**Background**

A school robotics team is entering a contest in which robots collect plastic totes from a carpeted floor and build them into stacks. It needs a wheeled robot with a lifting frame that gathers totes, stacks them and sets the stack down. The team builds and repairs it itself and builds two a year, one to compete and one for practice.

**Goals**

- Build stacks of up to six totes; rated load 25 kg.
- Lift travel 777 mm: 762 mm up from the rim of a tote on the floor, and 15 mm below it for letting go.
- Full lift in 2 s or less.
- The load stays up if power is lost.
- Drive at 3 m/s or more, and move sideways without turning first.
- Set a full stack down and leave it standing.

**Constraints**

- Tote: 682 x 429 mm over the rim, 624 x 364 mm at the foot, 307 mm high, rim underside 274 mm above the floor, 3.5 kg. A stacked tote sits 297 mm above the one below.
- Contest limits at the start of a match: 711 mm wide, 1,067 mm long, 1,981 mm high, and 54.4 kg without the battery. The robot may reach further once the match runs.
- Supply: one 12 V, 18 Ah battery, 181 x 76 x 167 mm, 5.9 kg. It must last 0.2 hours at an average of 600 W.
- If compressed air is used, the contest allows 8.3 bar stored and 4.1 bar working.
- Indoor use, with knocks from other robots and from edges on the floor. Keep 50 mm free under the frame.
- Material, bought parts and outside work: about US$5,000 a robot.

---

**What the tote and the width limit leave**

The long side of a tote is 682 mm, so carried crosswise it leaves 29 mm for the whole machine. It goes in lengthwise, and the 429 mm side faces the front.

From the centre line outward, the rim ends at 214.5 mm and fixed rim guides stand at 216.5. The cradle's side tube fills 233 to 258.4, a flat vertical bar reaches 263.2 and the lift chain runs at 269.7. The frame rail fills 279.3 to 304.7. The wheels end at 354, which makes 708 mm overall.

**Load cases**

- Lifting: 25 kg of totes and about 4 kg of cradle, 29 x 9.81 = 285 N.
- Driving: the loaded robot weighs about 84 kg. I allow 0.8 g of grip on carpet, so the cradle and stack push with 29 x 9.81 x 0.8 = 230 N in a hard stop.

**Lifting a stack by its lowest tote**

Setting each new tote on top would need an arm above a six-tote stack. Working from below needs only enough lift to clear one tote. With the stack at 450 mm, the next 307 mm tote drives in underneath. The stack is lowered onto it, the fingers drop past its rim, and all of it goes up again.

A fork on a rear mast is the obvious layout. The tote's middle lies 404 mm ahead of a guide placed behind it, so 250 N would bend the mast with 101 N m. I use a U-shaped cradle hung on four size 25 chains, at x = 96 and 398 mm. The tote's middle is at x = 109, almost in line with the front pair, which carries (398 - 109)/302 = 96% of the load. A square bar on edge at the rear, gripped by two acetal V-blocks, only steers. The price is a frame with no cross member in front, so corner plates at the nose must hold the beams and uprights square.

The fingers are sintered nylon and close by gravity. A front finger carries about 111 N, 29 mm inside its pin, and a heel about 11 mm outside the pin presses up on the cradle with 293 N. The load therefore holds it shut. Four more catches at 1,113 mm can park the upper totes while the cradle goes down.

**Two sides that must rise together**

A geared motor sits under each top beam. The inner chain runs must both rise, so the two shafts turn opposite ways. A cross-over with a pair of 40-tooth gears and two chains to each side ties them. With one chain a side, a break would take the brake off that side. The two run on double sprockets made to order, with their rows 8.6 mm apart, and are closed with riveted links, because spring clips would not clear there. Relying on the controls to match two separate lifts would cost no parts, but one stalled motor would jam the cradle.

The 22-tooth sprockets have a radius of 22.3 mm. The motors give 440 N at a fifth of stall against the 285 N needed. At 550 mm/s that is 242 W from two 245 W motors.

The load puts 285 x 0.0223 = 6.4 N m on the cross-over. A bicycle disc brake there is applied by a spring and released by air. The spring pushes 121 N when released, and the cylinder's rod side has 355 mm², so 3.4 bar frees it before friction. I estimate 16 N m with new pads and 11 N m when worn.

**Moving sideways**

Plain wheels are cheaper and push harder, but they cannot move sideways. Steered wheels need four more motors. Mecanum wheels of 152 mm, each with its own motor, meet the need.

The reduction is 50/14 x 40/14 = 10.2, so 5,310 rpm becomes 520 rpm at the wheel. At 0.8 grip a wheel slips at 206 N x 0.8 x 0.0762 m = 12.6 N m, or less on ordinary carpet. The motor's stall gives 2.42 x 10.2 = 24.7 N m before losses, so the wheels slip first. The gears and inner chains run between the walls of two channel beams of 50.8 mm width, with ball bearings in both walls.

**Short pushes by air**

Centring a tote, steadying a stack and pushing it out are all two-position moves. Cylinders do them with less mass at the mechanism than geared motors, and the brake needs air anyway.

- The pusher and centring cylinders have a 19.05 mm bore and give 117 N.
- The pincher cylinder pulls 215 N. Through its crank and tie, each jaw pad should press with about 80 N, still to be tested.

**A frame two people can make twice a year**

A welded frame needs a fixture and loses temper at every joint. Milled side plates cost too much at two a year. The cost aim settles it: 25.4 mm square 6061 tube with 1.6 mm wall, sawn and drilled in a jig, joined by laser-cut 2 mm 5052 plates and 4 mm blind rivets. The plates set the angles, and a bent tube can be drilled out and replaced. Crush sleeves stand inside the tubes where through screws clamp hard.

Blocks are milled where a bearing, thread or pin needs depth. Shafts are 7075 hexagon bar, so sprockets and gears need no keys, apart from the pinions on the drive motors. Fingers and guides with odd shapes are sintered nylon, which needs no tooling.

Mass decides the rest. The decks are 6 mm plywood, the side panels have windows behind their number plates, and the rear base tube has five 50.8 mm holes.

**Bought parts and wiring**

Wheels, motors, gears, chains, cylinders, valves and all electronics are bought. The battery sits low at the rear, opposite the tote. Heavy leads stay on the lower deck, while controls and air supply share the shelf above.

Lift-motor leads climb beside the middle posts through 16 mm holes with grommets. Leads and tubes to the front run inside the side rails. Nothing electrical moves with the cradle: a magnet on it works fixed switches, and a potentiometer on a lower shaft turns 777/140 = 5.6 of its ten turns.

**Assembly and service**

The beams are joined by their cross tubes first. They then take gears, chains and wheels, the lower lift shafts and the deck. The cage is riveted level by level. The cradle slides in from the front with its guide, followed by the upper shafts, cross-over, jaws, front upper catches, lift chains and centring arms. Top beams and rods close the top, the rear catches slide up the rods, and the battery goes in last. It comes out rearward after two wing nuts.

An M4 screw at each lift chain takes up 14 mm of slack. The drive chains have fixed centres and are replaced when worn.

**Check against the brief**

- Six totes, 25 kg: six weigh 21 kg. Met for lifting force, 440 N against 285 N.
- Travel 777 mm: met, from -15 to 762 mm.
- Full lift in 2 s: to be tested. At full speed it takes 777/550 = 1.4 s, but the speed is capped over the last 100 and 125 mm before the stops. The other 552 mm take 1.0 s, so the capped 225 mm must average at least 226 mm/s, starting and braking included.
- Load held without power: to be tested. The estimate is 11 N m at worst against 6.4. If a cross chain breaks, the one beside it keeps that side on the brake.
- 3 m/s: met by calculation. At 442 rpm, 85% of their free speed, the wheels run 3.5 m/s. Sideways drive: met.
- Stack left standing: to be tested. The pusher can start 25 kg only if friction stays below 117/245 = 0.48; above that it needs a larger bore. It moves the stack about 300 mm, and the robot backs away for the rest. A finished stack must also be carried low: once it is lifted more than about 265 mm, the rim of its third tote passes the catches at 1,113 mm, and they hold it when the cradle comes down.
- Size at the start: met as drawn, at 708 mm wide (limit 711), 1,052 long over the cradle's nose (1,067) and 1,968 high (1,981). The pincher's crank swings about 17 mm outside that width in mid-stroke, which the rules allow during a match. The tolerances across the wheels still have to be added up against the 3 mm left.
- Mass: to be tested on scales. The budget is 62.2 kg with battery and one tote, so 52.8 kg counts. That is an estimate, and it leaves only 1.6 kg for error and the added wheel-drive parts.
- Battery: 120 Wh needed from a nominal 216 Wh; to be tested at high current.
- Air at 8.3 and 4.1 bar: not yet safely met. The pressure switch and regulator are set exactly at these limits, so both settings must come down by the devices' tolerance. The cylinder forces given here, and the pusher's friction limit, then fall in proportion to the working pressure.
- 50 mm under the frame: missed. The beams clear the floor by 50.8 mm. The chains to the front axles run on 12-tooth size 35 sprockets at both ends and clear it by 76.2 - 18.4 - 4.4 = 53.4 mm, where 15 teeth would leave 49. But the 40-tooth sprocket on each rear axle and its chain hang down to 76.2 - 40.5 - 2.9 = 33 mm. A smaller rear sprocket would need more reduction ahead of it. So before release the rear motors must get a second gear stage, as the front ones have, and the chains to the rear axles the same 12-tooth sprockets as the front. Room in the beams, chain lengths and added mass have to be worked out, and the beams' 50.8 mm measured with the robot loaded, as the wheels' rubber rollers give. The model does not yet have these changes to the rear drive.
- Knocks: not shown. The wheels and some air cylinders stand outside the frame, and the nose is open. Blows on them have to be worked out, and parts that fail made stronger, as the width limit leaves no room for guards outside the wheels.
- Cost: not costed. Sawn tube, riveted plates and bought drive parts serve it, but all parts and outside work must be priced against the US$5,000 before release.

Other trade-offs: a rim wider than 433 mm does not fit between the guides. The centring arms cross the cradle's path, so the controls must keep them open while it passes. A carried stack can slide a little towards the open front before a tooth on each front finger stops it. At the carrying height of 450 mm the jaws meet the third tote, so they cannot steady a shorter stack there. Whether the robot or a raised stack tips in a 0.8 g stop is still open: it must be calculated from their centres of mass, and the controls must limit braking to suit.

design.py (build123d, millimetres) builds the pieces and their assembly, and ends with product, the parts list, where each made piece names the folder of its shop programs. Part 1 of 6:

FILE: design.py
"""Tote-stacking competition robot: mecanum base, riveted tube cage, chain lift and air-driven helpers.

x runs rearward from the front face of the cage, z is up, and the robot's left is -y.
"""

import math
from contextlib import contextmanager

from build123d import *


INCH = 25.4
X, Y, Z = Vector(1, 0, 0), Vector(0, 1, 0), Vector(0, 0, 1)
BASE = (Align.CENTER, Align.CENTER, Align.MIN)
SIDES = {-1: "left", 1: "right"}
PITCH = {3: 0.5, 4: 0.7, 5: 0.8, 6: 1.0, 10: 1.0}  # M10 x 1 is the air fittings' thread
CLEAR = {3: 3.4, 4: 4.5, 5: 5.5, 6: 6.6}
WASHER = {4: (9.0, 4.3, 0.8), 5: (10.0, 5.3, 1.0)}  # ISO 7089
RIVET_HOLE, CLINCH_HOLE = 4.1, 6.4
INSERT = (5.0, 4.0, 8.0)  # a heat-set insert: its hole, its thread, its length
SLEEVE = {4: (6.0, 4.2), 5: (7.0, 5.2), 6: (8.0, 6.2)}  # seat and bore of the sleeves that keep a through screw from crushing its tube
SLEEVE_PRESS = 0.05  # a sleeve is pressed through the wall under the part that is screwed on, and stands on the far wall
RIVET_NUT, RIVET_NUT_HEAD, RIVET_NUT_L = 7.1, 9.1, 12.0  # M5 with a countersunk head: its hole, its countersink, its length
UNF_10, UNF_QUARTER = (4.83, INCH / 32), (6.35, INCH / 28)  # #10-32 and 1/4-28, where a bought part has them: diameter and pitch
EIGHTH, QUARTER = 3.2, 6.35  # stock walls and plates

# ---- Cage
TUBE, WALL, GUSSET = INCH, 1.6, 2.0
HALF = TUBE / 2
RAIL_Y = 292.0  # all sizes across the robot follow from the tote and the 28 inch rule
OUTER, INNER = RAIL_Y + HALF, RAIL_Y - HALF
POST_Y = INNER - HALF
FRONT_X, SECOND_X, MIDDLE_X, REAR_X = HALF, 94.0, 539.5, 971.3
LENGTH = REAR_X + HALF
LEVELS = LOW_Z, MID_Z, TOP_Z = 17 * INCH, 34 * INCH, 50 * INCH
CAGE_TOP = TOP_Z + HALF
RAIL_HOLES = [SECOND_X + INCH * k for k in range(-2, 35)]
CROSS_HOLES = [s * (POST_Y - INCH * k) for s in SIDES for k in range(11)]
CABLE_WAYS, CABLE_WAY_D = (POST_Y - 3 * INCH, POST_Y - 4 * INCH), 16.0
STEM_RIVETS = (POST_Y, POST_Y - INCH)
FRAME_RIVETS_Y, FRAME_RIVETS_Z, FRAME_LEG = [POST_Y - k * INCH for k in range(3)], [k * HALF for k in range(2, 6)], 70.0
TEE_RIVETS, TEE_ARM = [k * HALF for k in (-3, -2, 0, 2, 3)], 44.5
ELL_RIVETS = [-k * HALF for k in (0, 2, 4, 3)]  # the top level leaves the last out
SECOND_FOOT, SECOND_RIVETS = 198.0, (INCH, 1.5 * INCH)
FRONT_ARM, FRONT_REACH = 44.5, 164.0
FRONT_RIVETS = [SECOND_X + INCH * k for k in (-2, -1, 0.5, 1, 1.5, 2, 2.5)]
CORNER_RIVETS = (FRONT_X + INCH, FRONT_X + 2 * INCH)
HEAD_RIVETS_X, HEAD_RIVETS_Z = (SECOND_X - 9, SECOND_X + 9), (TOP_Z - 25, TOP_Z - 41)
PLUG_LENGTH, PLUG_W, PLUG_SCREWS, PLUG_WASHER = 48.0, 21.0, (INCH, 1.5 * INCH), (20.0, 5.0)
PLUG_SHIFT = HALF - WALL - PLUG_W / 2  # a plug goes in loose, and its two screws draw it against one wall
TUBE_WAYS = (SECOND_X - 1.5 * INCH, SECOND_X + 21.5 * INCH)  # air tubes and switch leads enter and leave the side rails here

# ---- Drive base; u is measured outward from the middle of a main beam
BEAM_W, BEAM_TOP, BEAM_END, BEAM_WAIST = 2 * INCH, 5.5 * INCH, 2 * INCH, 2.5 * INCH
BEAM_Y = OUTER - BEAM_W / 2
BEAM_IN, FACE = BEAM_Y - BEAM_W / 2, BEAM_W / 2
WAIST = (200.0, 238.0, 742.0, 786.0)
SLOT_X, SLOT_SIZE = 140.0, (50.0, 24.0)
WHEEL_R, SHAFT_Z = 3 * INCH, 4 * INCH
AXLE_X = {"front": 53.0, "rear": 933.5}  # 60 links close round the front sprockets
MODULE, MESH_PLAY = 1.27, 0.08  # 20 diametral pitch
PINION, FIRST_GEAR, SECOND_GEAR = 14, 40, 50
NEAR_MESH, FAR_MESH = (MODULE * (PINION + n) / 2 + MESH_PLAY for n in (FIRST_GEAR, SECOND_GEAR))
CHAIN_25, CHAIN_35 = 6.35, 9.525
DRIVE_TEETH, FRONT_TEETH, REAR_TEETH = 15, 12, (14, 40)  # with 12 the front chain stays above the beam's lower edge
OUTPUT_X = 713.5
IDLER_X = OUTPUT_X - 45.5 * CHAIN_35
LAY_X = {"front": OUTPUT_X + FAR_MESH, "rear": 828.5}  # 62 links close round the rear sprockets
MOTOR_X = {"front": LAY_X["front"] + NEAR_MESH, "rear": LAY_X["rear"] + FAR_MESH}
HEX, SMALL_HEX, HEX_BORE, HEX_PILOT = 12.7, 9.525, 0.1, 12.9
BIG_BEARING, SMALL_BEARING = (28.575, 31.1, 7.9, 20.0), (22.225, 24.6, 7.1, 14.0)  # FR8, FR6: outside, flange, width, between the rings
FLANGE, PRESS, SEAT_CHAMFER, END_PLAY = 1.6, 0.02, 0.4, 0.2
BIG_SEAT, SMALL_SEAT = BIG_BEARING[0] - PRESS, SMALL_BEARING[0] - PRESS / 2  # the small bearing's thin ring takes a light press, and keeps its play
KEEPER_R = 13.9  # two screw heads keep each small bearing's flange down
GEAR_W, GEAR_FACE, PINION_W = 12.7, 9.5, 11.0
SEAT_U = FACE + FLANGE + END_PLAY
SHAFT_TAIL, CLIP_T, CLIP_GROOVE = 4.0, 1.2, 10.0  # DIN 6799 10
SPACER, SMALL_SPACER = (18.0, 15.0, 12.6), (14.0, 11.3, 13.3)
LAY_SHOULDER, JOURNAL_D = 19.7, 9.5
DRIVE_HUB, REAR_HUB, LIFT_HUB = (9.5, 3.2), (7.0, 5.7), (13.0, 3.2)  # a sprocket's hub behind and before its teeth
REAR_CHAIN_U = GEAR_W / 2 + REAR_HUB[0]
WHEEL_U, WHEEL_CORE, WHEEL_BORE, WHEEL_BOLTS = 53.2, 10.2, 28.575, 47.6  # 1.125 bore, six screws on 1.875
ROLLERS, ROLLER_R, ROLLER_L, ROLLER_TAB = 16, 8.75, 39.0, 20.3
ROLLER_CIRCLE = WHEEL_R - ROLLER_R
HUB_D, HUB_FLANGE, HUB_NECK = 58.0, 10.0, 19.6
HUB_L = WHEEL_U + WHEEL_CORE - SEAT_U
WHEEL_HUB = (HUB_L - 2 * WHEEL_CORE - HUB_FLANGE, HUB_D, HUB_FLANGE, WHEEL_BORE - 0.075, HUB_L, WHEEL_BOLTS)  # neck, flange, its thickness, pilot, length, screw circle
MOTOR_D, MOTOR_L, MOTOR_PILOT, MOTOR_SHAFT = 63.5, 110.0, 19.05, 35.6  # CIM face: 0.75 pilot, two #10-32 holes 2 inches apart, 8 mm shaft with a 2 mm keyway
MOTOR_SHIM, MOTOR_SEAT, MOTOR_SPIGOT = 4.0, 19.1, (SMALL_SEAT - 0.055, 3.0)
PINION_U, PINION_KEY, PUSH_RING = {"front": -GEAR_W, "rear": -1.2}, (2.0, 2.9), (13.0, 8.0, 0.4)  # the key's side and its floor from the axis
TIE_Z, TIE_X, TIE_D, TIE_BORE = 69.0, (387.0, 456.0, 596.0, 666.0, 736.0), 9.5, 5.3
BUMPER_X, BUMPER_SCREWS, BUMPER_RIB = (238.0, 361.0), (246.0, 316.0), 10.5
SUPPORT_SCREWS, SUPPORT_T = (526.0, 566.0), 11.0
ENTRY_X, ENTRY_Z, ENTRY_T = (-25.0, 425.0), (52.0, 126.0), 3.0
ENTRY_Y, ENTRY_NOSE, ENTRY_RAMP = 195.3, 16.0, 10.0  # the rails' edges stand 1.5 off a tote's ribs; their width at the nose; degrees
ENTRY_TABS, ENTRY_TAB_H = ((ENTRY_X[0], 33.5), (185.0, 250.0), (335.0, ENTRY_X[1])), 30.0
ENTRY_RIVETS = [(x, 108.0) for tab in ENTRY_TABS[1:] for x in (tab[0] + 10, tab[1] - 10)]
NOSE_RIVETS, NOSE_EAR, NOSE_TOP = [(16.0, z) for z in (62.0, 85.0, 108.0)], (24.0, 133.0), 225.0
NOSE_TONGUE = [NOSE_TOP - 6 - k * HALF for k in range(3)]
BASE_H = BEAM_TOP - BEAM_WAIST
CORNER_L, CORNER_SCREWS_Z, TENON_PLAY = 34.0, (SHAFT_Z - 22, SHAFT_Z + 22), 0.5  # the play takes up the scatter of an extruded bore
CORNER_TOP_Y, CORNER_FACE, BASE_RIVET_Y = 230.0, (238.0, SHAFT_Z), 211.0
FOOT_RIVETS = [(BASE_RIVET_Y, 125.0), (BASE_RIVET_Y, 125.0 - INCH), (BASE_RIVET_Y - HALF, 125.0 - HALF)]
ACCESS_D, NUT_ACCESS = 9.5, 34.0
LIGHTENING_D, LIGHTENING_Y = 2 * INCH, [3 * INCH * k for k in range(-2, 3)]  # holes through the rear base tube
DECK_T, DECK_Y, SHELF_Y = 6.0, 200.0, 222.0  # birch plywood, which keeps the robot under 120 lb without its battery
DECK_Z, SHELF_Z = BEAM_TOP + DECK_T, LOW_Z + HALF + DECK_T
DECK_RIVETS, SHELF_RIVETS = (70.0, 180.0), (POST_Y - 2 * INCH, POST_Y - 7 * INCH)

# ---- Lift
LIFT_RANGE = (-15.0, 30 * INCH)  # the fingers drop under the rim of a tote on the floor from -3 down
LIFT_TEETH, CROSS_TEETH, CROSS_GEAR = 22, 18, 40
LIFT_FORCE = 440.0  # N, from two motors at a fifth of their stall torque
LIFT_R = CHAIN_25 / 2 / math.sin(math.pi / LIFT_TEETH)
LIFT_X = (96.0, 398.0)
LOWER_Z = 171.5
UPPER_Z = LOWER_Z + 180 * CHAIN_25
HUB_TO_WALL = LIFT_HUB[0] + END_PLAY + FLANGE
BLOCK_T, BLOCK_BOLT_Z, BLOCK_SCREW_Z = 19.05, 1291.0, 1325.0
BLOCK_X = (LIFT_X[0] + HUB_TO_WALL + BLOCK_T / 2, LIFT_X[1] - HUB_TO_WALL - BLOCK_T / 2)
BRACKET_X = (LIFT_X[0] - HUB_TO_WALL - EIGHTH, LIFT_X[1] + HUB_TO_WALL + EIGHTH)
BRACKET_SIZE, SHIM_T = (63.5, 50.8, 34.9), 1.5
BRACKET_SCREWS = {9.0: 4, 49.0: 5}  # from the heel, and size; the small head stays 2 to one side of the chain's plates
BRACKET_Z = BEAM_TOP + SHIM_T
LOWER_SHAFT, UPPER_SHAFT = (71.0, 430.0), (88.0, 540.0)
GEARBOX_X, GEARBOX_L, GEARBOX_W, GEARBOX_SCREWS = 578.0, 64.0, 44.5, (12.0, 52.0)
GEARBOX_RIVETS = [GEARBOX_X + GEARBOX_L / 2 + HALF * k for k in range(-2, 3)]
JOG_Z, JOG_R, GEARBOX_SCREW_Z = 1279.5, 2.0, 1304.0
GEARBOX_SPARES = [(GEARBOX_RIVETS[0] + k * HALF, 1296.5) for k in (0, 2.5)]
CROSS_Y = MODULE * CROSS_GEAR / 2 + MESH_PLAY / 2
PLATE_X = MIDDLE_X + HALF
CROSS_X = PLATE_X + QUARTER + END_PLAY + LIFT_HUB[0]
CROSS_ROWS = (0.0, -8.6)  # two chains a side on double sprockets: if one breaks, the other keeps that side on the brake
CROSS_GAP = sum(LIFT_HUB) + GEAR_W + 3 * END_PLAY
BACK_X = PLATE_X + QUARTER + CROSS_GAP
BACK_FACE = BACK_X + QUARTER
CROSS_POSTS = [(s * y, z) for s in SIDES for y, z in ((POST_Y - 9 * INCH, TOP_Z), (62.0, UPPER_Z))]
SPACER_HEX = 8.0
PLATE_Y, PLATE_TOP, HOOD_SCREWS = 70.0, 1346.0, (55.0, 1338.0)
COUPLER_D, COUPLER_L = 22.0, 32.0
COUPLER_X = CROSS_X - LIFT_HUB[0] - END_PLAY - COUPLER_L
DISC_D, DISC_T, DISC_BOLTS, DISC_BORE = 160.0, 1.8, 44.0, 34.0  # six-bolt bicycle standard
IS_RADII, IS_PITCH, IS_OFFSET = (39.9, 78.1), 51.0, 15.3  # IS 2000 rear caliper mount: its two M6 holes from the axis and from each other, and its face from the disc's far side
IS_ANGLE = math.degrees(math.acos((IS_RADII[0] ** 2 + IS_RADII[1] ** 2 - IS_PITCH**2) / (2 * IS_RADII[0] * IS_RADII[1])))
CALIPER_BOLTS = [(-CROSS_Y - r * math.sin(math.radians(a)), UPPER_Z - r * math.cos(math.radians(a))) for r, a in zip(IS_RADII, (0, IS_ANGLE))]
CALIPER_SPACER, CALIPER_LUG, CALIPER_BODY = (11.0, 6.4, 7.0), 12.0, (-5.5, 29.5)  # the spacers carry the mount's face through the front guard
CALIPER_X = BACK_FACE + CALIPER_SPACER[2]
DISC_X = CALIPER_X + IS_OFFSET - DISC_T / 2
DISC_HUB_L = DISC_X + DISC_T / 2 - BACK_FACE - FLANGE - END_PLAY
DISC_HUB = (DISC_HUB_L - DISC_T - 6, DISC_BOLTS + 10, 6.0, DISC_BORE - 0.1, DISC_HUB_L, DISC_BOLTS)
GUARD_T, GUARD_GAP, GUARD_Y, GUARD_Z = 6.0, 23.0, (-118.0, 72.0), (1262.0, 1411.0)
GUARD_POSTS = [(-CROSS_Y + s * y, z) for s in SIDES for y, z in ((45.0, 1392.0), (78.0, 1355.0))]
GUARD_SCREWS = [(s * y, z) for s in SIDES for y, z in ((60.0, 1288.0), HOOD_SCREWS)]
HOUSING_DOWELS, DOWEL = [(s * 58.0, TOP_Z) for s in SIDES], (6.0, 40.0)
CALIPER_Z, LEVER_X, LEVER_REACH, PAD_GAP = 1241.0, 647.0, (5.0, 40.0), 0.05  # the lever passes through square to its rod as the pads wear
CALIPER_HOLES, CALIPER_ACCESS = [(y + CROSS_Y, z - CALIPER_Z) for y, z in CALIPER_BOLTS], 12.0
TOP_BEAM_X, TOP_BEAM_W, TOP_BEAM_H, TOP_BEAM_T = (41.0, 783.0), 63.5, 50.8, 1.5
STAND_X, STAND_H = (55.0, 768.5), 63.5
TOP_BEAM_Z = CAGE_TOP + STAND_H + TOP_BEAM_T
CHAIN_NOTCH, HOOD_RIVET = (20.0, 42.0), (573.0, 271.0)
TOP_ANGLE, TOP_ANGLE_BOLT = 22.2, 795.0
CORD_AT, LAMP_X, LAMP_STEM = (465.0, 272.0), 720.0, 22.0
POT_X, POT_SCREWS, POT_SET_X, POT_BRACKET = 437.0, (453.0, 7.0), 424.0, (INCH, 1.75 * INCH)
POT_GUARD_X, POT_GUARD_Z, POT_GUARD_RIVETS = (420.0, 476.0), (126.0, 198.0), ((436.0, 132.0), (461.0, 132.0))

# ---- Cradle
CRADLE_X, CRADLE_Y, CRADLE_Z, CRADLE_H, CRADLE_WALL = (-25.0, 494.0), 233.0, 223.0, 2 * INCH, 2.5
CRADLE_OUT, CRADLE_TOP = CRADLE_Y + TUBE, CRADLE_Z + CRADLE_H
CRADLE_MID = CRADLE_Z + CRADLE_H / 2
CRADLE_ROWS = (CRADLE_MID - 14, CRADLE_MID + 14)
BAR_W, BAR_T, VERTICAL_H = 38.1, 4.8, 230.0
VERTICAL_X = (83.0, 408.0)
VERTICAL_SCREWS = ((83.0,), (LIFT_X[1], 417.0))
HANGER_X, HANGER_T, HANGER_FOOT, HANGER_SCREW = (-6.0, 157.0, 389.0), 10.0, (247.0, 175.0), 9.0
HANGER_IN, HANGER_LEAD = CRADLE_Y - HANGER_T, (9.0, 30.0)  # the foot's chamfer, which pushes a rim aside: its width and degrees
HANGER_SET_SCREWS = [x + k * HANGER_SCREW for x, ks in zip(HANGER_X, ((-1,), SIDES, (-1,))) for k in ks]
FINGER_PIVOT, FINGER_PIN, FINGER_BORE = (238.0, 190.0), 6.0, 6.2
TREAD_Y, TREAD_T = (206.0, 212.0), 3.0  # a rubber strip on each finger's tip
FINGER_TOP = CRADLE_TOP - TREAD_T
FINGER_SECTION = [(226, 181), (246, 181), (246, 202.5), (251, 202.5), (251, CRADLE_Z), (247, CRADLE_Z), (224.5, 218), (213, FINGER_TOP), (205, FINGER_TOP), (205, 268), (214, 218)]
TOOTH_X, TOOTH_Y, TOOTH_CREST = 52.0, (200.0, 206.5), 4.0  # the tooth of a front finger or a frame finger stands between two of the tote's ribs; its flanks are at 45 degrees
TOOTH_LEVELS = ((225.0, 13.5), (263.0, 0.0), (FINGER_TOP, 0.0))  # it runs out downward into the finger: height, and how far it is set back there
TEETH_OUT = {f"{side} front finger": 2.3 for side in SIDES.values()}  # degrees, while the ribs of a leaving tote push them aside
FINGER_L, REAR_FINGER_L, FINGER_SCREWS, FINGER_SWING = HANGER_X[1] - HANGER_X[0] - BAR_W - 1, 20.0, 32.0, 13.5
FINGER_X, TREAD_L = ((HANGER_X[0] + HANGER_X[1]) / 2, HANGER_X[2] + (BAR_W + REAR_FINGER_L) / 2 + 0.3), (120.0, REAR_FINGER_L)
WEDGE_SCREWS = ((229.0, 214.0), (241.0, 214.0))
CORNER_X, TENON_SCREWS, CRADLE_CORNER_T, BACK_Y = (453.0, 478.0), (197.0, 210.0), 10.0, 217.5
CLAMP_Z = [LOWER_Z + CHAIN_25 * k for k in (40.5, 42.5)]
TENSIONER_Z, TAKE_UP, DRAW_SCREW = [z - 7 * CHAIN_25 for z in CLAMP_Z], 14.0, (8.7, 60)  # past the take-up two links come out; the screw's x from the chain and its length
CHAIN_25_PIN = 7.9  # ANSI 25 over its riveted pins
CHAIN_RUN = RAIL_Y - LIFT_R - CRADLE_OUT - BAR_T
CLAMP_SLOT = (CHAIN_25_PIN / 2 + 0.35, CHAIN_RUN - 3.1, CHAIN_RUN + 3.1)  # its floor and its flanks
CLAMP_X, CLAMP_SCREW_L, CLAMP_LEAD = (-7.0, 13.5), 18, (2.0, 4.0)  # the lead-in at each end: its depth and its length
CLAMP_DEEP = CLAMP_SCREW_L - BAR_T  # it passes the side rails by 2.9
PAD_X, PAD_Z, PAD_PLAY = 85.0, (325.0, 345.0), 0.5
PAD_FOOT, PAD_W, PAD_ARCH = 12.0, 26.0, CHAIN_RUN + 4  # a pad reaches over the chain, to cover the width of its upright
GUIDE_X, GUIDE_W, GUIDE_R, GUIDE_SCREW, GUIDE_FOOT_T = 513.0, 19.05, 3.5, 6.5, 5.0
GUIDE_Z = (BEAM_TOP + GUIDE_FOOT_T, TOP_Z - HALF - GUIDE_FOOT_T)
GUIDE_BOLT_Y = POST_Y - 10 * INCH
GUIDE_FLAT, GUIDE_STANDOFF = (9.0, 10.0), (8.0, 5.2)  # at the low and the middle cross tube: a flat, from the guide's axis and long; its standoff's seat and bore
V_X, V_Y, V_Z, V_H, V_SCREWS, V_PLAY = (501.0, 521.5), 42.0, 264.0, 28.0, (20.5, 33.5), 0.15
V_SOCKET, GUIDE_SPACER_SEAT = 14.0, TIE_D + 0.1  # a spacer runs through the cradle's back and so deep into its V-block
V_ENDS = (V_Z - V_H / 2 + LIFT_RANGE[0], V_Z + V_H / 2 + LIFT_RANGE[1])
STOP_AT, STOP_D, BUFFER_D, BUFFER_L = (508.0, sum(V_SCREWS) / 2), 10.0, 15.0, 8.0
STOP_L = (V_ENDS[0] - BUFFER_L - GUIDE_Z[0], GUIDE_Z[1] - BUFFER_L - V_ENDS[1])
REED_SIZE, REED_EAR, MAGNET_L = (14.0, 14.0, 7.0), (36.0, 3.0), 140.0
REED_Z = (10.5 * INCH, 37.5 * INCH)  # the long magnet holds them shut over the last 100 and 125 before the buffers, where the lift's speed is capped
SENSOR_Y, SENSOR_Z, SENSOR_SIZE, SENSOR_EYE = 230.0, 744.0, (20.0, 12.0, 28.0), 22.0
SENSOR_HOOD, SENSOR_SCREWS, SENSOR_RIVETS = (16.8, 47.0, 28.0), (6.0, 9.5), (10.0, 22.0)  # the bracket's reach, its drop and its foot
CATCH_Z, CATCH_X, CATCH_SCREWS = 1052.0, (25.9, 61.0, 80.8), (35.0, 71.0)  # the notch passes the cradle's vertical by 3
CATCH_TIP = (204.0, 1113.0)  # 10.5 under a tote's rim and 1 off its ribs
CATCH_TOOTH = [(CATCH_TIP[1] - drop, back) for drop, back in ((7, 6), (3, 0), (0, 0))]
STOP_PLATE_Z, STOP_PLATE_HOLES, STOP_REBATE = (978.0, 1037.0), (39 * INCH, 40 * INCH), (5.0, 0.5)
PAWL_PIVOT, PAWL_T, PAWL_R, PAWL_HEEL, PAWL_SWING = (257.0, 1062.0), 6.0, 6.0, (12.0, 18.0), 28.0  # the heel's face, from and to, under the pin
PAWL_PIN, PAWL_BORE, PAWL_PLAY = 4.0, 4.3, 0.3
SADDLE_D, SADDLE_Z = 12.0, (-20.0, 45.0)  # a sleeve on the guide rod, from the pawl's pin

# ---- Air-driven helpers. Cylinders: bore, tube, stroke, pivot to pin when in, end of the front cap, rod, clevis slot
CENTRING_CYLINDER = (19.05, 20.8, 2 * INCH, 173.0, 135.0, 6.35, 3.5)
PINCHER_CYLINDER = (27.0, 28.5, 4 * INCH, 228.4, 185.0, 7.9, 6.6)
BRAKE_CYLINDER = (22.2, 24.0, 1.5 * INCH, 207.0, 126.0, 6.35, 6.6)
BRAKE_ON = 20.0  # the pads bite with the rod so far out; the rest of the stroke follows their wear
BRAKE_SPRING = (30.0, 2.3, 10, 137.0)  # outside, wire, coils, free length: 121 N released, 94 N at the bite, 70 N at the stroke's end
SPRING_SEAT, SEAT_BORES = (32.0, 3.0, 25.0, 4.0), (6.5, 16.0)  # one on the rod and one on the cylinder's nose
JAM_NUT = 28.0  # from a clevis pin to the back of its jam nut
SPRING_FITTED = BRAKE_CYLINDER[3] + BRAKE_ON - JAM_NUT - 2 * SPRING_SEAT[1] - BRAKE_CYLINDER[4]
PIN_D, PIN_HOLE, TANG, CLEVIS, FORK, REAR_PORT = 6.3, 6.35, 9.5, 12.7, 17.2, 23.0  # 1/4 inch cylinder pins
FORK_SLOT, FORK_FLOOR, PIN_GROOVE = TANG + 0.3, 9.0, (5.0, 0.75)  # DIN 6799 5
ARM_Z, ARM_X, ARM_Y = (232.0, 546.0), TUBE + 1.6, 285.0
ARM_OUT, ARM_WHEELS = (30.0, INCH), ((-7.0, -73.0), (-7.0, -82.0))  # a crank's ends from its pivot, y and z; at full stroke each wheel is 2 into a centred tote's wall
SOFT_WHEEL = (34.9, 10.4)
LINK_BAR, LINK_EDGE, LINK_ENDS = (19.05, 38.1), 11.5, (244.0, 589.0)
LINK_X = ARM_X - 0.3
CENTRING_X, CENTRING_Y, CENTRING_TOP, CRANK_Y = LINK_X - EIGHTH / 2, 334.5, 754.0, ARM_Y + ARM_OUT[0]
CENTRING_PIN_Z = CENTRING_TOP - CENTRING_CYLINDER[3]
PIVOT_SCREWS = (CENTRING_TOP - 9, CENTRING_TOP + 9)
PINCHER_Z, PINCHER_Y, PINCHER_TAIL = TOP_Z - HALF - FORK / 2, -339.0, 602.0
PINCHER_EYE = PINCHER_TAIL - PINCHER_CYLINDER[3] - PINCHER_CYLINDER[2]
PINCHER_PIVOT = (PINCHER_EYE + PINCHER_CYLINDER[2] / 2, -RAIL_Y)
PINCHER_KNEE, PINCHER_CRANK = (276.0, -312.0), (PINCHER_PIVOT[0] + 23, -RAIL_Y - 25)
PINCHER_DROP, PIVOT_SPACER = FORK / 2 - QUARTER / 2 - 0.1, (12.7, 6.5)
JAW_Y, JAW_PIVOT_X, JAW_TIE_X = 252.0, {-1: 462.0, 1: 511.5}, 485.0  # the tie pulls behind the left pivot and ahead of the right one, so both pads close alike
JAW_KNEE_X, JAW_TIP, JAW_PAD, JAW_W = 300.0, (150.0, 265.0), (20.0, 10.0), (20.0, 14.0)
JAW_LINK_T, JAW_HUB, STACK_PLAY = 3.0, (12.7, 10.0, TUBE - 0.2), 0.05  # the hub's body, its seat and its length
JAW_LINK_Z = PINCHER_Z + QUARTER / 2 + STACK_PLAY
JAW_Z = JAW_LINK_Z + JAW_LINK_T + PINCHER_DROP + 2 * STACK_PLAY
JAW_HUB_FOOT = JAW_Z + QUARTER - TOP_Z + JAW_HUB[2] / 2
MOUNT_RIVETS = [-k * HALF for k in (0, 2, 4, 5, 6)]
TAIL_SCREWS, MOUNT_BEVEL = (652.0, 677.0), 7.0
BRAKE_EYE, BRAKE_Z = LEVER_REACH[0] - CROSS_Y, CALIPER_Z + LEVER_REACH[1]
BRAKE_TAIL = BRAKE_EYE + BRAKE_CYLINDER[3] + BRAKE_ON
PUSHER_X, PUSHER_SIZE, PUSHER_Z, PUSHER_STROKE, PUSHER_BODY = 434.0, (63.5, 19.05, 300.0), 60.0, 12 * INCH, 372.0
PUSHER_ROD_Y, PUSHER_ROD, BUSH_D = 90.0, (10.0, 440.0), 16.0
BUSH_BORE, BUSH_FLANGE, BUSH_PRESS, BUSH_SCREW = 10.2, 30.0, 0.06, 11.5

# ---- Rods, panels and tote
ROD_D, ROD_TOP, ROD_FOOT, ROD_X, ROD_OFFSET = 7.9, 1968.0, 868.0, (21.5, 313.5, 440.5), 9.7
SOCKET_D, SOCKET_BORE, SOCKET_TOP, SOCKET_T = 13.0, 8.3, 884.0, 3.0
SOCKET_RIVETS = [RAIL_HOLES[k] - ROD_X[1] for k in (10, 12)]
HOLDER_D, HOLDER_Z = 18.0, 1324.0
HOLDER_SCREWS = (FRONT_X - ROD_X[0], FRONT_X + INCH - ROD_X[0])
LEAN, LEAN_TIP, LEAN_Y, COLLAR_Z = 2.2, 494.0, POST_Y - 6 * INCH, 1172.0
POST_D, POST_AT, POST_TOP = 12.7, (512.0, 13.0), 1562.0
POST_SEAT, POST_SET_Z, STAY_HALF = 12.9, 7.0, INCH + 7
STAY_SCREWS, STAY_X = (LEAN_Y - INCH, LEAN_Y + INCH), 503.0
PANEL_T, BLACK_T = 3.0, 1.6
BLACK_RIVETS = [6.5 * INCH + INCH * k for k in (12, 19, 26)]
HOLDER_FRAME, HOLDER_GROOVE, NUMBER_PLATE, NUMBER_T = (558.0, 953.0, 147.0, 390.0), (7.0, 6.0, 1.0), (599.0, 915.0, 195.0, 336.0), 1.5
WINDOW_LAP, WINDOW_R = 15.0, 6.0  # side panel and plate holder are cut out behind what is taped to them, but for this lap
PANEL_BRACKET_X, PANEL_SCREWS, PANEL_HOLE = (627.0, 883.0), (653.0, 755.0, 857.0), HALF
TOTE_X, TOTE_H, TOTE_RIM, TOTE_TOP, TOTE_FOOT = 109.0, 307.0, (682.0, 429.0), (658.0, 398.0), (624.0, 364.0)
TOTE_OUT, CARRY = 500.0, 450.0  # a tote is clear of the fingers; the lift's height while the next one enters
RIM_GUIDE_X, RIM_GUIDE_Y, RIM_GUIDE_Z = (93.0, LIFT_X[1]), TOTE_RIM[1] / 2 + 2, (281.0, 313.0)  # with the rim against one side's guides, the far treads are still covered
RIM_GUIDE_W, RIM_GUIDE_LEAD, RIM_GUIDE_SCREWS = 18.0, (HANGER_IN - RIM_GUIDE_Y, 10.0), (287.0, 307.0)
TOTE_RIBS = [((206, 284), (223, 266), 0), ((84, 161), (96, 146), 76), ((-37, 37), (-20, 20), 0), ((179, 185), (179, 185), 256)]  # x at the rim, x at the foot, the foot's z

# ---- Cased units on the deck and the shelf: size along x and y, height, then each middle
PANEL_SIZE, PANEL_AT = (120.0, 193.0, 38.0), (700.0, 0.0)
DRIVER_SIZE, DRIVER_Y, DRIVER_X = (48.0, 69.0, 24.0), 160.0, {"lift": 660.0, "front": MOTOR_X["front"], "rear": MOTOR_X["rear"]}
BREAKER_SIZE, BREAKER_AT = (40.0, 56.0, 26.0), (935.0, -155.0)
PLUG_SIZE, PLUG_AT = (37.0, 80.0, 16.0), (946.0, 146.0)
BATTERY_SIZE, BATTERY_X, BATTERY_ROD, TRAY_H = (76.0, 181.0, 167.0), 898.0, (883.0, 96.5), (40.0, 14.0)  # the 12 V 18 Ah case
BATTERY_TOP, BATTERY_ROD_L = DECK_Z + GUSSET + BATTERY_SIZE[2], 200.0
CONTROLLER_SIZE, CONTROLLER_AT = (146.0, 143.0, 33.0), (690.0, -140.0)  # the roboRIO's case; two cable ties hold it down
STRAP, STRAP_X = (4.8, 1.2), 51.5
STRAP_HOLES = [(CONTROLLER_AT[0] + k * STRAP_X, CONTROLLER_AT[1] + s * (CONTROLLER_SIZE[1] + STRAP[1]) / 2, 5.5) for k in SIDES for s in SIDES]
MODULE_SIZE, MODULE_AT = (57.0, 69.0, 20.0), (620.0, -10.0)
REGULATOR_SIZE, REGULATOR_AT = (52.0, 56.0, 20.0), (620.0, 90.0)
RADIO_SIZE, RADIO_AT = (135.0, 80.0, 28.0), (690.0, 175.0)
VALVES_SIZE, VALVES_AT, VALVE_PITCH = (70.0, 96.0, 16.0), (725.0, 40.0), 22.0
COMPRESSOR_SIZE, COMPRESSOR_AT = (150.0, 54.0, 115.0), (868.0, -175.0)
TANK_D, TANK_L, TANK_X, TANK_Y, TANK_CLIPS = 64.0, 220.0, (850.0, 925.0), 100.0, 60.0
MANIFOLD_SIZE, MANIFOLD_AT, MANIFOLD_PORT = (120.0, 25.4, 25.4), (890.0, -100.0), 34.0
REDUCER_SIZE, REDUCER_AT = (40.0, 40.0, 36.0), (790.0, -55.0)
GAUGE_PORT = Vector(0, REDUCER_SIZE[1] / 2, 24)
EAR, EAR_T, PILOT = 6.0, 3.0, 3.4
MOTOR_WAY_Y, UNDER_TOP = 108.0, TOP_Z - HALF - 9
DECK_WAYS = [(DRIVER_X[end], s * MOTOR_WAY_Y, 16.0) for end in ("front", "rear") for s in SIDES] + [(606.0, -16.0, 18.0)]
SIGNAL_WAY, SUPPLY_WAY, SENSOR_WAY, PUSHER_WAY, LIFT_WAY = (668.0, -49.0), (572.0, -28.0), (590.0, -140.0), (672.0, 29.0), (580.0, CABLE_WAYS[0])
SHELF_WAYS = [(*SIGNAL_WAY, 30.0), (*SUPPLY_WAY, 30.0), (*SENSOR_WAY, 16.0), (*PUSHER_WAY, 18.0)] + [(LIFT_WAY[0], s * LIFT_WAY[1], 16.0) for s in SIDES]
DECK_UNITS = [(PANEL_SIZE, PANEL_AT, 0), (BREAKER_SIZE, BREAKER_AT, 1), (PLUG_SIZE, PLUG_AT, 1)] + [(DRIVER_SIZE, (x, s * DRIVER_Y), 0) for x in DRIVER_X.values() for s in SIDES]
SHELF_UNITS = [(MODULE_SIZE, MODULE_AT, 1), (REGULATOR_SIZE, REGULATOR_AT, 1), (RADIO_SIZE, RADIO_AT, 0), (VALVES_SIZE, VALVES_AT, 1), (COMPRESSOR_SIZE, COMPRESSOR_AT, 0), (REDUCER_SIZE, REDUCER_AT, 1)]
CLIP_SPOTS = [(x, TANK_Y + s * TANK_CLIPS) for x in TANK_X for s in SIDES]
MANIFOLD_BOLTS = [(MANIFOLD_AT[0] + s * MANIFOLD_PORT / 2, MANIFOLD_AT[1] + s * 8.0) for s in SIDES]


# ---------------------------------------------------------------- Features, used inside a BuildPart


def along(point, way, x=None):
    """A place whose z runs along way."""
    way = Vector(way).normalized()
    return Plane(Vector(point), x_dir=x or (X if abs(way.X) < 0.5 else Z if abs(way.Z) < 0.5 else Y), z_dir=way).location


def laid(point, x, y):
    """A place given by its x and y."""
    return Plane(Vector(point), x_dir=x, z_dir=x.cross(y)).location


def block(xs, ys, zs, mode=Mode.ADD):
    with Locations((min(xs), min(ys), min(zs))):
        Box(*(max(v) - min(v) for v in (xs, ys, zs)), align=Align.MIN, mode=mode)


def boss(points, way, d, length, mode=Mode.ADD):
    with Locations(*[along(p, way) for p in points]):
        Cylinder(d / 2, length, align=BASE, mode=mode)


def drill(points, way, d, depth):
    boss(points, way, d, depth, Mode.SUBTRACT)


def tap(points, way, d, depth):
    """Blind threads, with the core hole three pitches deeper."""
    drill(points, way, d, depth)
    drill(points, way, d - PITCH[d], depth + 3 * PITCH[d])


def cones(points, way, d, depth):
    """Lead-ins and countersinks of 90 degrees, d across at points."""
    with Locations(*[along(p, way) for p in points]):
        Cone(d / 2, d / 2 - depth, depth, align=BASE, mode=Mode.SUBTRACT)


def lead_in(points, way, d):
    cones(points, way, d + 2 * SEAT_CHAMFER, 2 * SEAT_CHAMFER)


def prism(across, z0, z1, mode=Mode.ADD):
    with BuildSketch(Plane.XY.offset(z0)) as section:
        RegularPolygon(across / 2, 6, major_radius=False)
    extrude(section.sketch, z1 - z0, mode=mode)


def shaped(points, plane=Plane.XY, radius=0.0):
    """A sketch through points (u, v) or (u, v, corner radius)."""
    if sum(a[0] * b[1] - a[1] * b[0] for a, b in zip(points, [*points[1:], points[0]])) < 0:
        points = points[::-1]
    with BuildSketch(plane) as outline:
        Polygon(*[p[:2] for p in points], align=None)
        for p in points:
            if r := p[2] if len(p) > 2 else radius:
                fillet(outline.vertices().sort_by_distance((*p[:2], 0))[0], r)
    return outline.sketch


def rectangle(u0, u1, v0, v1):
    return [(u0, v0), (u1, v0), (u1, v1), (u0, v1)]


def plate(points, thickness, holes=(), radius=0.0):
    """A flat piece about z = 0 with its holes (u, v, diameter)."""
    extrude(shaped(points, radius=radius), thickness / 2, both=True)
    for d in {h[2] for h in holes}:
        drill([(u, v, -thickness / 2) for u, v, size in holes if size == d], Z, d, thickness)


def turned(points, mode=Mode.ADD):
    """A profile (radius, z) revolved about z."""
    revolve(shaped(points, Plane.XZ), Axis.Z, mode=mode)


def tube(length, wide=TUBE, high=TUBE, wall=WALL):
    """A length of box section along x."""
    with BuildSketch(Plane.YZ) as section:
        Rectangle(wide, high)
        Rectangle(wide - 2 * wall, high - 2 * wall, mode=Mode.SUBTRACT)
    extrude(section.sketch, length)


def across(stations, way, d=RIVET_HOLE, start=0.0, depth=TUBE):
    """Holes through a cage tube that begins at start; with depth WALL, through its first wall only."""
    drill([X * (s - start) - way * HALF for s in stations], way, d, depth)


def sleeved(stations, way, d, start=0.0):
    """Holes for screws through a cage tube, with a sleeve's seat in the first wall."""
    across(stations, way, CLEAR[d], start)
    across(stations, way, SLEEVE[d][0], start, WALL)


def rivet_nut_holes(points, way, wall):
    drill(points, way, RIVET_NUT, wall)
    cones(points, way, RIVET_NUT_HEAD, (RIVET_NUT_HEAD - RIVET_NUT) / 2)


def angle(first, second, wall, length):
    """A length of angle about y = 0, its heel on the y axis, one leg along x and one along z."""
    extrude(shaped([(0, 0), (first, 0), (first, wall), (wall, wall), (wall, second), (0, second)], Plane.XZ), length / 2, both=True)


def folded(line, thickness, length, radius):
    """Sheet along x whose section follows line (y, z), the thickness lying to its left."""
    ways = [(Vector(*b) - Vector(*a)).normalized() for a, b in zip(line, line[1:])]
    near, far = [], []
    for point, a, b in zip(line, [ways[0], *ways], [*ways, ways[-1]]):
        shift, turn = Z.cross(a + b) * (thickness / (1 + a.dot(b))), a.cross(b).Z
        near.append((*point, (radius + thickness * (turn > 0)) * (abs(turn) > 0.01)))
        far.append((point[0] + shift.X, point[1] + shift.Y, (radius + thickness * (turn < 0)) * (abs(turn) > 0.01)))
    extrude(shaped(near + far[::-1], Plane.YZ), length)


def polar(radius, degrees):
    return radius * math.cos(math.radians(degrees)), radius * math.sin(math.radians(degrees))


def ears(size, at=(0, 0), way=0):
    """Where a cased unit's two screws stand: off its ends in x (way 0) or y (way 1)."""
    return [(at[0] + s * (size[0] / 2 + EAR) * (way == 0), at[1] + s * (size[1] / 2 + EAR) * (way == 1)) for s in SIDES]


def lean_x(z):
    return LEAN_TIP + (ROD_TOP - z) * math.tan(math.radians(LEAN))


LEANING = Vector(-math.sin(math.radians(LEAN)), 0, math.cos(math.radians(LEAN)))
FLATS = {s: Vector(-1, s, 0).normalized() for s in SIDES}  # the V-guide's two forward faces


# ---------------------------------------------------------------- Standard parts


def shank(d, length):
    return [(0, -length), (0.38 * d, -length), (d / 2, 0.12 * d - length)]


def make_button_screw(d, length):
    head, high, key = {3: (5.7, 1.65, 2), 4: (7.6, 2.2, 2.5), 5: (9.5, 2.75, 3), 6: (10.5, 3.3, 4)}[d]
    with BuildPart() as screw:
        turned([*shank(d, length), (d / 2, 0), (head / 2, 0), (head / 2, 0.15 * high), (0.4 * head, 0.6 * high), (0.24 * head, high), (0, high)])
        prism(key, 0.45 * high, high, Mode.SUBTRACT)
    return screw.part


def make_cap_screw(d, length):
    head, key = {3: (5.5, 2.5), 4: (7, 3), UNF_10[0]: (7.9, 4), 5: (8.5, 4), 6: (10, 5)}[d]
    with BuildPart() as screw:
        turned([*shank(d, length), (d / 2, 0), (head / 2, 0), (head / 2, 0.9 * d), (0.45 * head, d), (0, d)])
        prism(key, 0.45 * d, d, Mode.SUBTRACT)
    return screw.part


def make_countersunk_screw(d, length):
    with BuildPart() as screw:
        turned([*shank(d, length), (d / 2, -0.62 * d), (1.12 * d, 0), (0, 0)])
        prism(0.62 * d, -0.44 * d, 0, Mode.SUBTRACT)
    return screw.part


def make_set_screw(d, length):
    with BuildPart() as screw:
        turned([*shank(d, length), (d / 2, 0), (0, 0)])
        prism(d / 2, -0.55 * d, 0, Mode.SUBTRACT)
    return screw.part


def make_tapping_screw():
    with BuildPart() as screw:
        turned([(0, -13), (0.4, -13), (2.1, -9.6), (2.1, 0), (4, 0), (4, 2), (2.6, 3.5), (0, 3.5)])
        block((-2, 2), (-0.5, 0.5), (1.6, 3.5), Mode.SUBTRACT)
        block((-0.5, 0.5), (-2, 2), (1.6, 3.5), Mode.SUBTRACT)
    return screw.part


def make_nut(d, flats, high, collar=0.0):
    with BuildPart() as nut:
        prism(flats, 0, high)
        if collar:
            turned([(0, high), (0.47 * flats, high), (0.4 * flats, high + collar), (0, high + collar)])
        drill([(0, 0, 0)], Z, d, high + collar)
    return nut.part


def make_clinch_nut():
    with BuildPart() as nut:
        turned([(2.5, -0.9), (CLINCH_HOLE / 2, -0.9), (CLINCH_HOLE / 2, 0), (4.35, 0), (4.35, 2), (2.5, 2)])
    return nut.part


def make_insert():
    with BuildPart() as insert:
        turned(rectangle(INSERT[1] / 2, INSERT[0] / 2, -INSERT[2], 0))
    return insert.part


def make_wing_nut():
    with BuildPart() as nut:
        turned([(0, 0), (5, 0), (4, 6.5), (0, 6.5)])
        for s in SIDES:
            extrude(shaped([(3 * s, 2.3), (4.6 * s, 2.3), (12.5 * s, 9), (12.5 * s, 11.5), (8.5 * s, 13), (3 * s, 6.5)], Plane.XZ), 1, both=True)
        drill([(0, 0, 0)], Z, 5, 6.5)
    return nut.part


def make_ring(outside, bore, length):
    with BuildPart() as ring:
        Cylinder(outside / 2, length, align=BASE)
        drill([(0, 0, 0)], Z, bore, length)
    return ring.part


def make_round(d, length, start=0.0):
    with BuildPart() as pin:
        boss([(0, 0, start)], Z, d, length)
    return pin.part


def make_clip(groove, outside, thick):
    with BuildPart() as clip:
        Cylinder(outside / 2, thick, align=BASE)
        drill([(0, 0, 0)], Z, groove, thick)
        block((-0.42 * groove, 0.42 * groove), (0, outside), (0, thick), Mode.SUBTRACT)
    return clip.part


def make_rivet(grip):
    """A 4 mm blind rivet as set."""
    with BuildPart() as rivet:
        turned([(0, -grip - 2.6), (2, -grip - 2.6), (2.9, -grip), (2, -grip), (2, 0), (4, 0), (2.6, 1.3), (1, 1.3), (1, 0), (0, 0)])
    return rivet.part


def make_rivet_nut(grip):
    """An M5 blind rivet nut as set."""
    with BuildPart() as nut:
        turned([(2.6, 0), (4.5, 0), (3.5, -1), (3.5, -grip), (5, -grip), (3.5, -grip - 2), (3.5, -RIVET_NUT_L), (2.5, -RIVET_NUT_L), (2.5, -5), (2.6, -5)])
    return nut.part


def make_pinion_key():
    with BuildPart() as key:
        side, floor = PINION_KEY
        block((floor, floor + side), (-side / 2, side / 2), (-PINION_W / 2, PINION_W / 2))
    return key.part


def make_cable_tie():
    """Drawn tight round the controller and the shelf."""
    with BuildPart() as tie:
        (wide, thick), half, top = STRAP, CONTROLLER_SIZE[1] / 2, CONTROLLER_SIZE[2]
        extrude(shaped(rectangle(-half - thick, half + thick, -DECK_T - thick, top + thick), Plane.YZ, thick), wide / 2, both=True)
        block((-4, 4), (-4, 4), (top, top + 5))
        block((-wide, wide), (-half, half), (-DECK_T, top), Mode.SUBTRACT)
    return tie.part


def make_clevis_pin(grip):
    """A 1/4 inch headed pin, its grip in steps of 1/32 inch, grooved for a DIN 6799 5 clip."""
    with BuildPart() as pin:
        r = PIN_D / 2
        turned([(0, 1.3), (4.8, 1.3), (4.8, 0), (r, 0), (r, -grip), (2.5, -grip), (2.5, -grip - 0.75), (r, -grip - 0.75), (r, -grip - 2), (r - 0.5, -grip - 2.5), (0, -grip - 2.5)])
    return pin.part


def make_headed_pin(length):
    with BuildPart() as pin:
        turned([*shank(FINGER_PIN, length), (FINGER_PIN / 2, 0), (5, 0), (5, 2), (0, 2)])
    return pin.part


def ball_row(size, play):
    middle, r = FLANGE - size[2] / 2, size[3] / 2 + play
    return [(r, middle + 1.8), (r + 1.5, middle + 0.8), (r + 1.5, middle - 0.8), (r, middle - 1.8)]


def make_bearing_outer(size):
    outside, flange, width, between = size
    with BuildPart() as ring:
        low, r, rim = FLANGE - width, between / 2 + 0.05, outside / 2
        turned([(r, low + 0.4), (rim - 2, low + 0.4), (rim - 2, low), (rim - 0.4, low), (rim, low + 0.4), (rim, 0), (flange / 2, 0), (flange / 2, FLANGE), (rim - 2, FLANGE), (rim - 2, FLANGE - 0.4), (r, FLANGE - 0.4),
                *ball_row(size, 0.05)])
    return ring.part


def make_bearing_inner(size):
    with BuildPart() as ring:
        low, r = FLANGE - size[2], size[3] / 2
        turned([(0, low), (0, FLANGE), (r, FLANGE), *ball_row(size, 0), (r, low)])
        if size == BIG_BEARING:
            prism(HEX + HEX_BORE, -size[2], size[2], Mode.SUBTRACT)
        else:
            drill([(0, 0, -size[2])], Z, SMALL_HEX, 2 * size[2])
    return ring.part


# ---------------------------------------------------------------- Bought gears, sprockets and chains


def outlined(edges):
    """A face inside a closed run of edges, each of two points (a line) or three (an arc)."""
    return Face(Wire([Edge.make_three_point_arc(*points) if len(points) == 3 else Edge.make_line(*points) for points in edges]))


def toothed(teeth, tooth, phase=0.0):
    """A wheel's outline from the edges of one tooth, their points as (radius, degrees)."""
    return outlined([[polar(r, a + phase + 360 * k / teeth) for r, a in edge] for k in range(teeth) for edge in tooth])

def make_gear(teeth, bore=None, phase=0.5):
    """A 20 DP spur gear with a hexagon bore, or without one the keyed motor pinion. phase: in teeth."""
    pitch, involute = MODULE * teeth / 2, lambda a: math.degrees(math.tan(a) - a)
    base, root, tip = pitch * math.cos(math.radians(20)), pitch - 1.25 * MODULE, pitch + MODULE
    half = lambda r: 90 / teeth - math.degrees(0.05 / pitch) + involute(math.radians(20)) - involute(math.acos(min(base / r, 1)))
    low = max(base, root + 0.3)
    flank = [(r, half(r)) for r in (low, (low + tip) / 2, tip)]
    foot, rising = (root, flank[0][1]), [(r, -a) for r, a in flank]
    tooth = [[(root, -foot[1]), rising[0]], rising, [rising[2], flank[2]], flank[::-1], [flank[0], foot], [foot, (root, 360 / teeth - foot[1])]]
    with BuildPart() as gear:
        wide = GEAR_FACE if bore else PINION_W
        extrude(toothed(teeth, tooth, phase * 360 / teeth).moved(Pos(0, 0, -wide / 2)), wide, dir=Z)
        if bore:
            if teeth > PINION:
                for s in SIDES:
                    drill([(0, 0, 2 * s)], Z * s, 2 * root - 7, GEAR_W)
            Cylinder(0.73 * bore, GEAR_W)
            prism(bore + HEX_BORE, -GEAR_W, GEAR_W, Mode.SUBTRACT)
        else:
            Cylinder(8.02 / 2, PINION_W, mode=Mode.SUBTRACT)
            block((0, 5), (-1, 1), (-PINION_W, PINION_W), Mode.SUBTRACT)
    return gear.part


def chain_sizes(pitch):
    """Roller, width between the plates, plate height, width over the plates."""
    return (3.3, 3.2, 5.8, 6.0) if pitch == CHAIN_25 else (5.08, 4.8, 8.8, 10.0)


def pitch_radius(teeth, pitch):
    return pitch / 2 / math.sin(math.pi / teeth)


def make_sprocket(teeth, pitch, hub, bore=HEX, rows=(0,)):
    r, (roller, inside, *_) = pitch_radius(teeth, pitch), chain_sizes(pitch)
    seat, step, tip = math.degrees((roller / 2 + 0.12) / r), 360 / teeth, r + 0.27 * pitch
    edge, land = (r - 0.08 * roller, seat), (tip, 0.44 * step)
    tooth = [[(edge[0], -seat), (r - roller / 2 - 0.04, 0), edge], [edge, land], [land, (tip, step - land[1])], [(tip, step - land[1]), (edge[0], step - seat)]]
    with BuildPart() as sprocket:
        for row in rows:
            extrude(toothed(teeth, tooth).moved(Pos(0, 0, row - 0.44 * inside)), 0.88 * inside, dir=Z)
        boss([(0, 0, -hub[0])], Z, bore + 6.5 if bore == HEX else bore + 4.4, sum(hub))
        if teeth > 30:
            drill([(*polar(0.58 * r, 60 * k), -5) for k in range(6)], Z, 0.4 * r, 10)
        prism(bore + HEX_BORE, -20, 20, Mode.SUBTRACT)
    return sprocket.part


def make_chain(pitch, teeth, far):
    """A closed roller chain round one sprocket at the origin and one at far (x, y)."""
    roller, inside, high, wide = chain_sizes(pitch)
    radii, centres = [pitch_radius(n, pitch) for n in teeth], [Vector(0, 0), Vector(*far)]
    heading, wrap = math.degrees(math.atan2(far[1], far[0])), math.degrees(math.acos((radii[0] - radii[1]) / centres[1].length))
    seats = []
    for n, r, centre, start, end in zip(teeth, radii, centres, (heading + wrap, heading - wrap), (heading - wrap + 360, heading + wrap)):
        seats.append([centre + Vector(*polar(r, 360 * k / n)) for k in range(math.ceil(start * n / 360 - 0.5), math.floor(end * n / 360 + 0.5) + 1)])
    pins = []
    for here, there in zip(seats, seats[::-1]):
        links = round((there[0] - here[-1]).length / pitch)
        pins += here + [here[-1] + (there[0] - here[-1]) * (k / links) for k in range(1, links)]
    path = pins if pitch == CHAIN_35 else seats[0] + seats[1]
    ways = [(b - a).normalized() for a, b in zip(path, path[1:] + path[:1])]
    rims = []
    for s in (1, -1):
        crowns = [p + (ways[k - 1] + ways[k]).normalized().cross(Z) * (s * high / 2) for k, p in enumerate(path)]
        waists = [p + way * (pitch / 2) + way.cross(Z) * (s * high * 0.33) for p, way in zip(path, ways)]
        rims.append(outlined([(waists[k - 1], crown, waists[k]) if pitch == CHAIN_35 else (crowns[k - 1], crown) for k, crown in enumerate(crowns)]).outer_wire())
    with BuildPart() as chain:
        for s in SIDES:
            extrude(Face(rims[0], rims[1:]).moved(Pos(0, 0, s * inside / 2)), (wide - inside) / 2, dir=Z * s)
        pin = wide + 1.4 if pitch == CHAIN_35 else CHAIN_25_PIN
        boss([p - Z * (pin / 2) for p in pins], Z, roller, pin)
    return chain.part


# ---------------------------------------------------------------- Bought wheels, motors and cylinders


def roller_place(hand, k):
    return Rot(0, 0, 360 * k / ROLLERS) * along((ROLLER_CIRCLE, 0, 0), (0, 1, hand), X)


def make_mecanum_wheel(hand):
    """The two dished plates with their tabs, axle tubes, M3 x 50 screws and locknuts."""
    with BuildPart() as axle:
        for s in SIDES:
            extrude(shaped([(-19, -9), (5.4, -4.3, 3.6), (5.4, 4.3, 3.6), (-19, 9)], Plane.XY.offset(s * (ROLLER_TAB + 0.6))), 0.6, both=True)
        end = ROLLER_TAB + 1.2
        turned([(0, end - 50), (1.5, end - 50), (1.5, -end), (2, -end), (2, end), (2.75, end), (2.75, end + 3), (1.2, end + 3), (1.2, end + 1.5), (0, end + 1.5)])
        prism(5.5, -end - 4, -end)
    with BuildPart() as wheel:
        half = [(WHEEL_BORE / 2, WHEEL_CORE), (30, WHEEL_CORE), (33.5, 1.2), (42, 1.2), (52, 13), (57, 17.5), (57.8, 16.6), (52.9, 12.2), (42.6, 0)]
        turned(half + [(r, -z) for r, z in half[-2::-1]])
        with Locations(*[roller_place(hand, k) for k in range(ROLLERS)]):
            add(axle.part)
        drill([(*polar(WHEEL_BOLTS / 2, 30 + 60 * k), -WHEEL_CORE) for k in range(6)], Z, CLEAR[5], 2 * WHEEL_CORE)
    return wheel.part


def make_mecanum_roller():
    end, tip = ROLLER_L / 2, WHEEL_R - math.hypot(ROLLER_CIRCLE, ROLLER_L / 2 / math.sqrt(2))
    with BuildPart() as roller:
        with BuildSketch(Plane.XZ):
            with BuildLine():
                ThreePointArc((tip, -end), (ROLLER_R, 0), (tip, end))
                Polyline((tip, end), (3.2, end), (3.2, ROLLER_TAB - 0.15), (2.05, ROLLER_TAB - 0.15), (2.05, 0.15 - ROLLER_TAB), (3.2, 0.15 - ROLLER_TAB), (3.2, -end), (tip, -end))
            make_face()
        revolve(axis=Axis.Z)
    return roller.part


def make_drive_motor():
    with BuildPart() as motor:
        r = MOTOR_D / 2
        turned([(0, -MOTOR_L), (r - 4, -MOTOR_L), (r, 4 - MOTOR_L), (r, 10 - MOTOR_L), (r + 0.5, 10 - MOTOR_L), (r + 0.5, -10), (r, -10), (r, 0), (MOTOR_PILOT / 2, 0), (MOTOR_PILOT / 2, 3), (4.03, 3),
                (4.03, -14), (21.5, -14), (21.5, -86), (4.03, -86), (4.03, -104), (0, -104)])
        drill([(0, s * INCH, 0) for s in SIDES], -Z, UNF_10[0], 10)
        boss([(s * 4, 0, -MOTOR_L) for s in SIDES], -Z, 6, 3)
    return motor.part


def make_drive_rotor():
    with BuildPart() as rotor:
        turned([(0, -103.9), (4, -103.9), (4, -85.9), (11, -85.9), (11, -74), (21, -74), (21, -14.1), (4, -14.1), (4, MOTOR_SHAFT - 0.5), (3.5, MOTOR_SHAFT), (0, MOTOR_SHAFT)])
        block((PINION_KEY[1], 4), (-PINION_KEY[0] / 2, PINION_KEY[0] / 2), (10, MOTOR_SHAFT), Mode.SUBTRACT)
    return rotor.part


def make_gearmotor():
    """Planetary gearbox of four slices with its 550 motor and flux ring; the output looks along z."""
    with BuildPart() as case:
        half = GEARBOX_W / 2
        extrude(shaped(rectangle(-half, half, -half, half), radius=4), -GEARBOX_L)
        for z in (-19, -32, -45):
            block((-half, half), (-half, half), (z - 0.4, z), Mode.SUBTRACT)
            block((0.5 - half, half - 0.5), (3 - half, half - 3), (z - 0.4, z))
        turned([(0, -GEARBOX_L), (19, -GEARBOX_L), (19, -84), (20.2, -84), (20.2, -112), (19, -112), (19, -119), (17, -121), (6.5, -121), (6.5, -125), (0, -125)])
        for s in SIDES:
            block((-2.4, 2.4), (s * 13, s * 14), (-128, -121))
            drill([(GEARBOX_SCREW_Z - UPPER_Z, s * half, -z) for z in GEARBOX_SCREWS], -Y * s, 5, 8)
        drill([(0, 0, 0)], -Z, 12.76, 20)
    return case.part


def make_gearmotor_shaft():
    with BuildPart() as shaft:
        boss([(0, 0, -19.9)], Z, HEX, 20.1)
        prism(HEX, 0.2, GEARBOX_X - UPPER_SHAFT[1] - 2)
    return shaft.part


def ports(size):
    return REAR_PORT, size[4] - 8


def make_cylinder(size, port):
    """A round-line air cylinder: rear pivot about x at the origin, ports toward port."""
    bore, d, stroke, _, cap, rod, _ = size
    with BuildPart() as barrel:
        extrude(shaped([(-6.35, -6.35, 6), (6.35, -6.35, 6), (6.35, 14), (-6.35, 14)], Plane.YZ), TANG / 2, both=True)
        r = d / 2
        turned([(0, 14), (r + 0.75, 14), (r + 0.75, 30), (r - 0.6, 31), (r - 0.6, 33), (r, 34), (r, cap - 26), (r - 0.6, cap - 25), (r - 0.6, cap - 23), (r + 0.75, cap - 22), (r + 0.75, cap), (7.9, cap), (7.9, cap + 9), (rod / 2 + 0.04, cap + 9),
                (rod / 2 + 0.04, 48 + stroke), (bore / 2, 48 + stroke), (bore / 2, 36), (0, 36)])
        drill([(-TANG, 0, 0)], X, PIN_HOLE, 2 * TANG)
        air_ports(port, r + 0.75, ports(size), (36, 48 + stroke))
    return barrel.part


def air_ports(way, radius, stations, chambers):
    """Two spot-faced M5 ports, each with its passage to one side of the piston."""
    drill([way * (radius + 1) + Z * z for z in stations], -way, 9, 2.2)
    drill([way * radius + Z * z for z in stations], -way, 5, 6)
    for z, chamber in zip(stations, chambers):
        drill([way * (radius - 5) + Z * z], Z * (chamber - z), 2.5, abs(chamber - z))


def piston(size, end):
    bore, rod = size[0], size[5]
    turned([(0, 36), (bore / 2 - 0.04, 36), (bore / 2 - 0.04, 48), (rod / 2, 48), (rod / 2, end), (0, end)])


def clevis(size):
    """With its jam nut."""
    pin, slot, half = size[3], size[6], CLEVIS / 2
    prism(11, pin - JAM_NUT, pin - 24)
    extrude(shaped([(-half, pin - 24), (half, pin - 24), (half, pin + 7, 4), (-half, pin + 7, 4)], Plane.YZ), half, both=True)
    block((-slot / 2, slot / 2), (-half, half), (pin - 15, pin + 7), Mode.SUBTRACT)
    drill([(-half, 0, pin)], X, PIN_HOLE, CLEVIS)


def make_piston_rod(size):
    """Piston, rod, jam nut and clevis, drawn in."""
    with BuildPart() as rod:
        piston(size, size[3] - JAM_NUT)
        clevis(size)
    return rod.part


BRAKE_THREAD = (BRAKE_CYLINDER[3] - JAM_NUT, BRAKE_CYLINDER[3] - 16)


def make_brake_piston_rod():
    with BuildPart() as rod:
        piston(BRAKE_CYLINDER, BRAKE_THREAD[1])
    return rod.part


def make_brake_clevis():
    with BuildPart() as part:
        clevis(BRAKE_CYLINDER)
        drill([(0, 0, BRAKE_THREAD[0])], Z, UNF_QUARTER[0], 13)
    return part.part


PUSHER_PORTS = (-10.0, 9 - PUSHER_BODY)
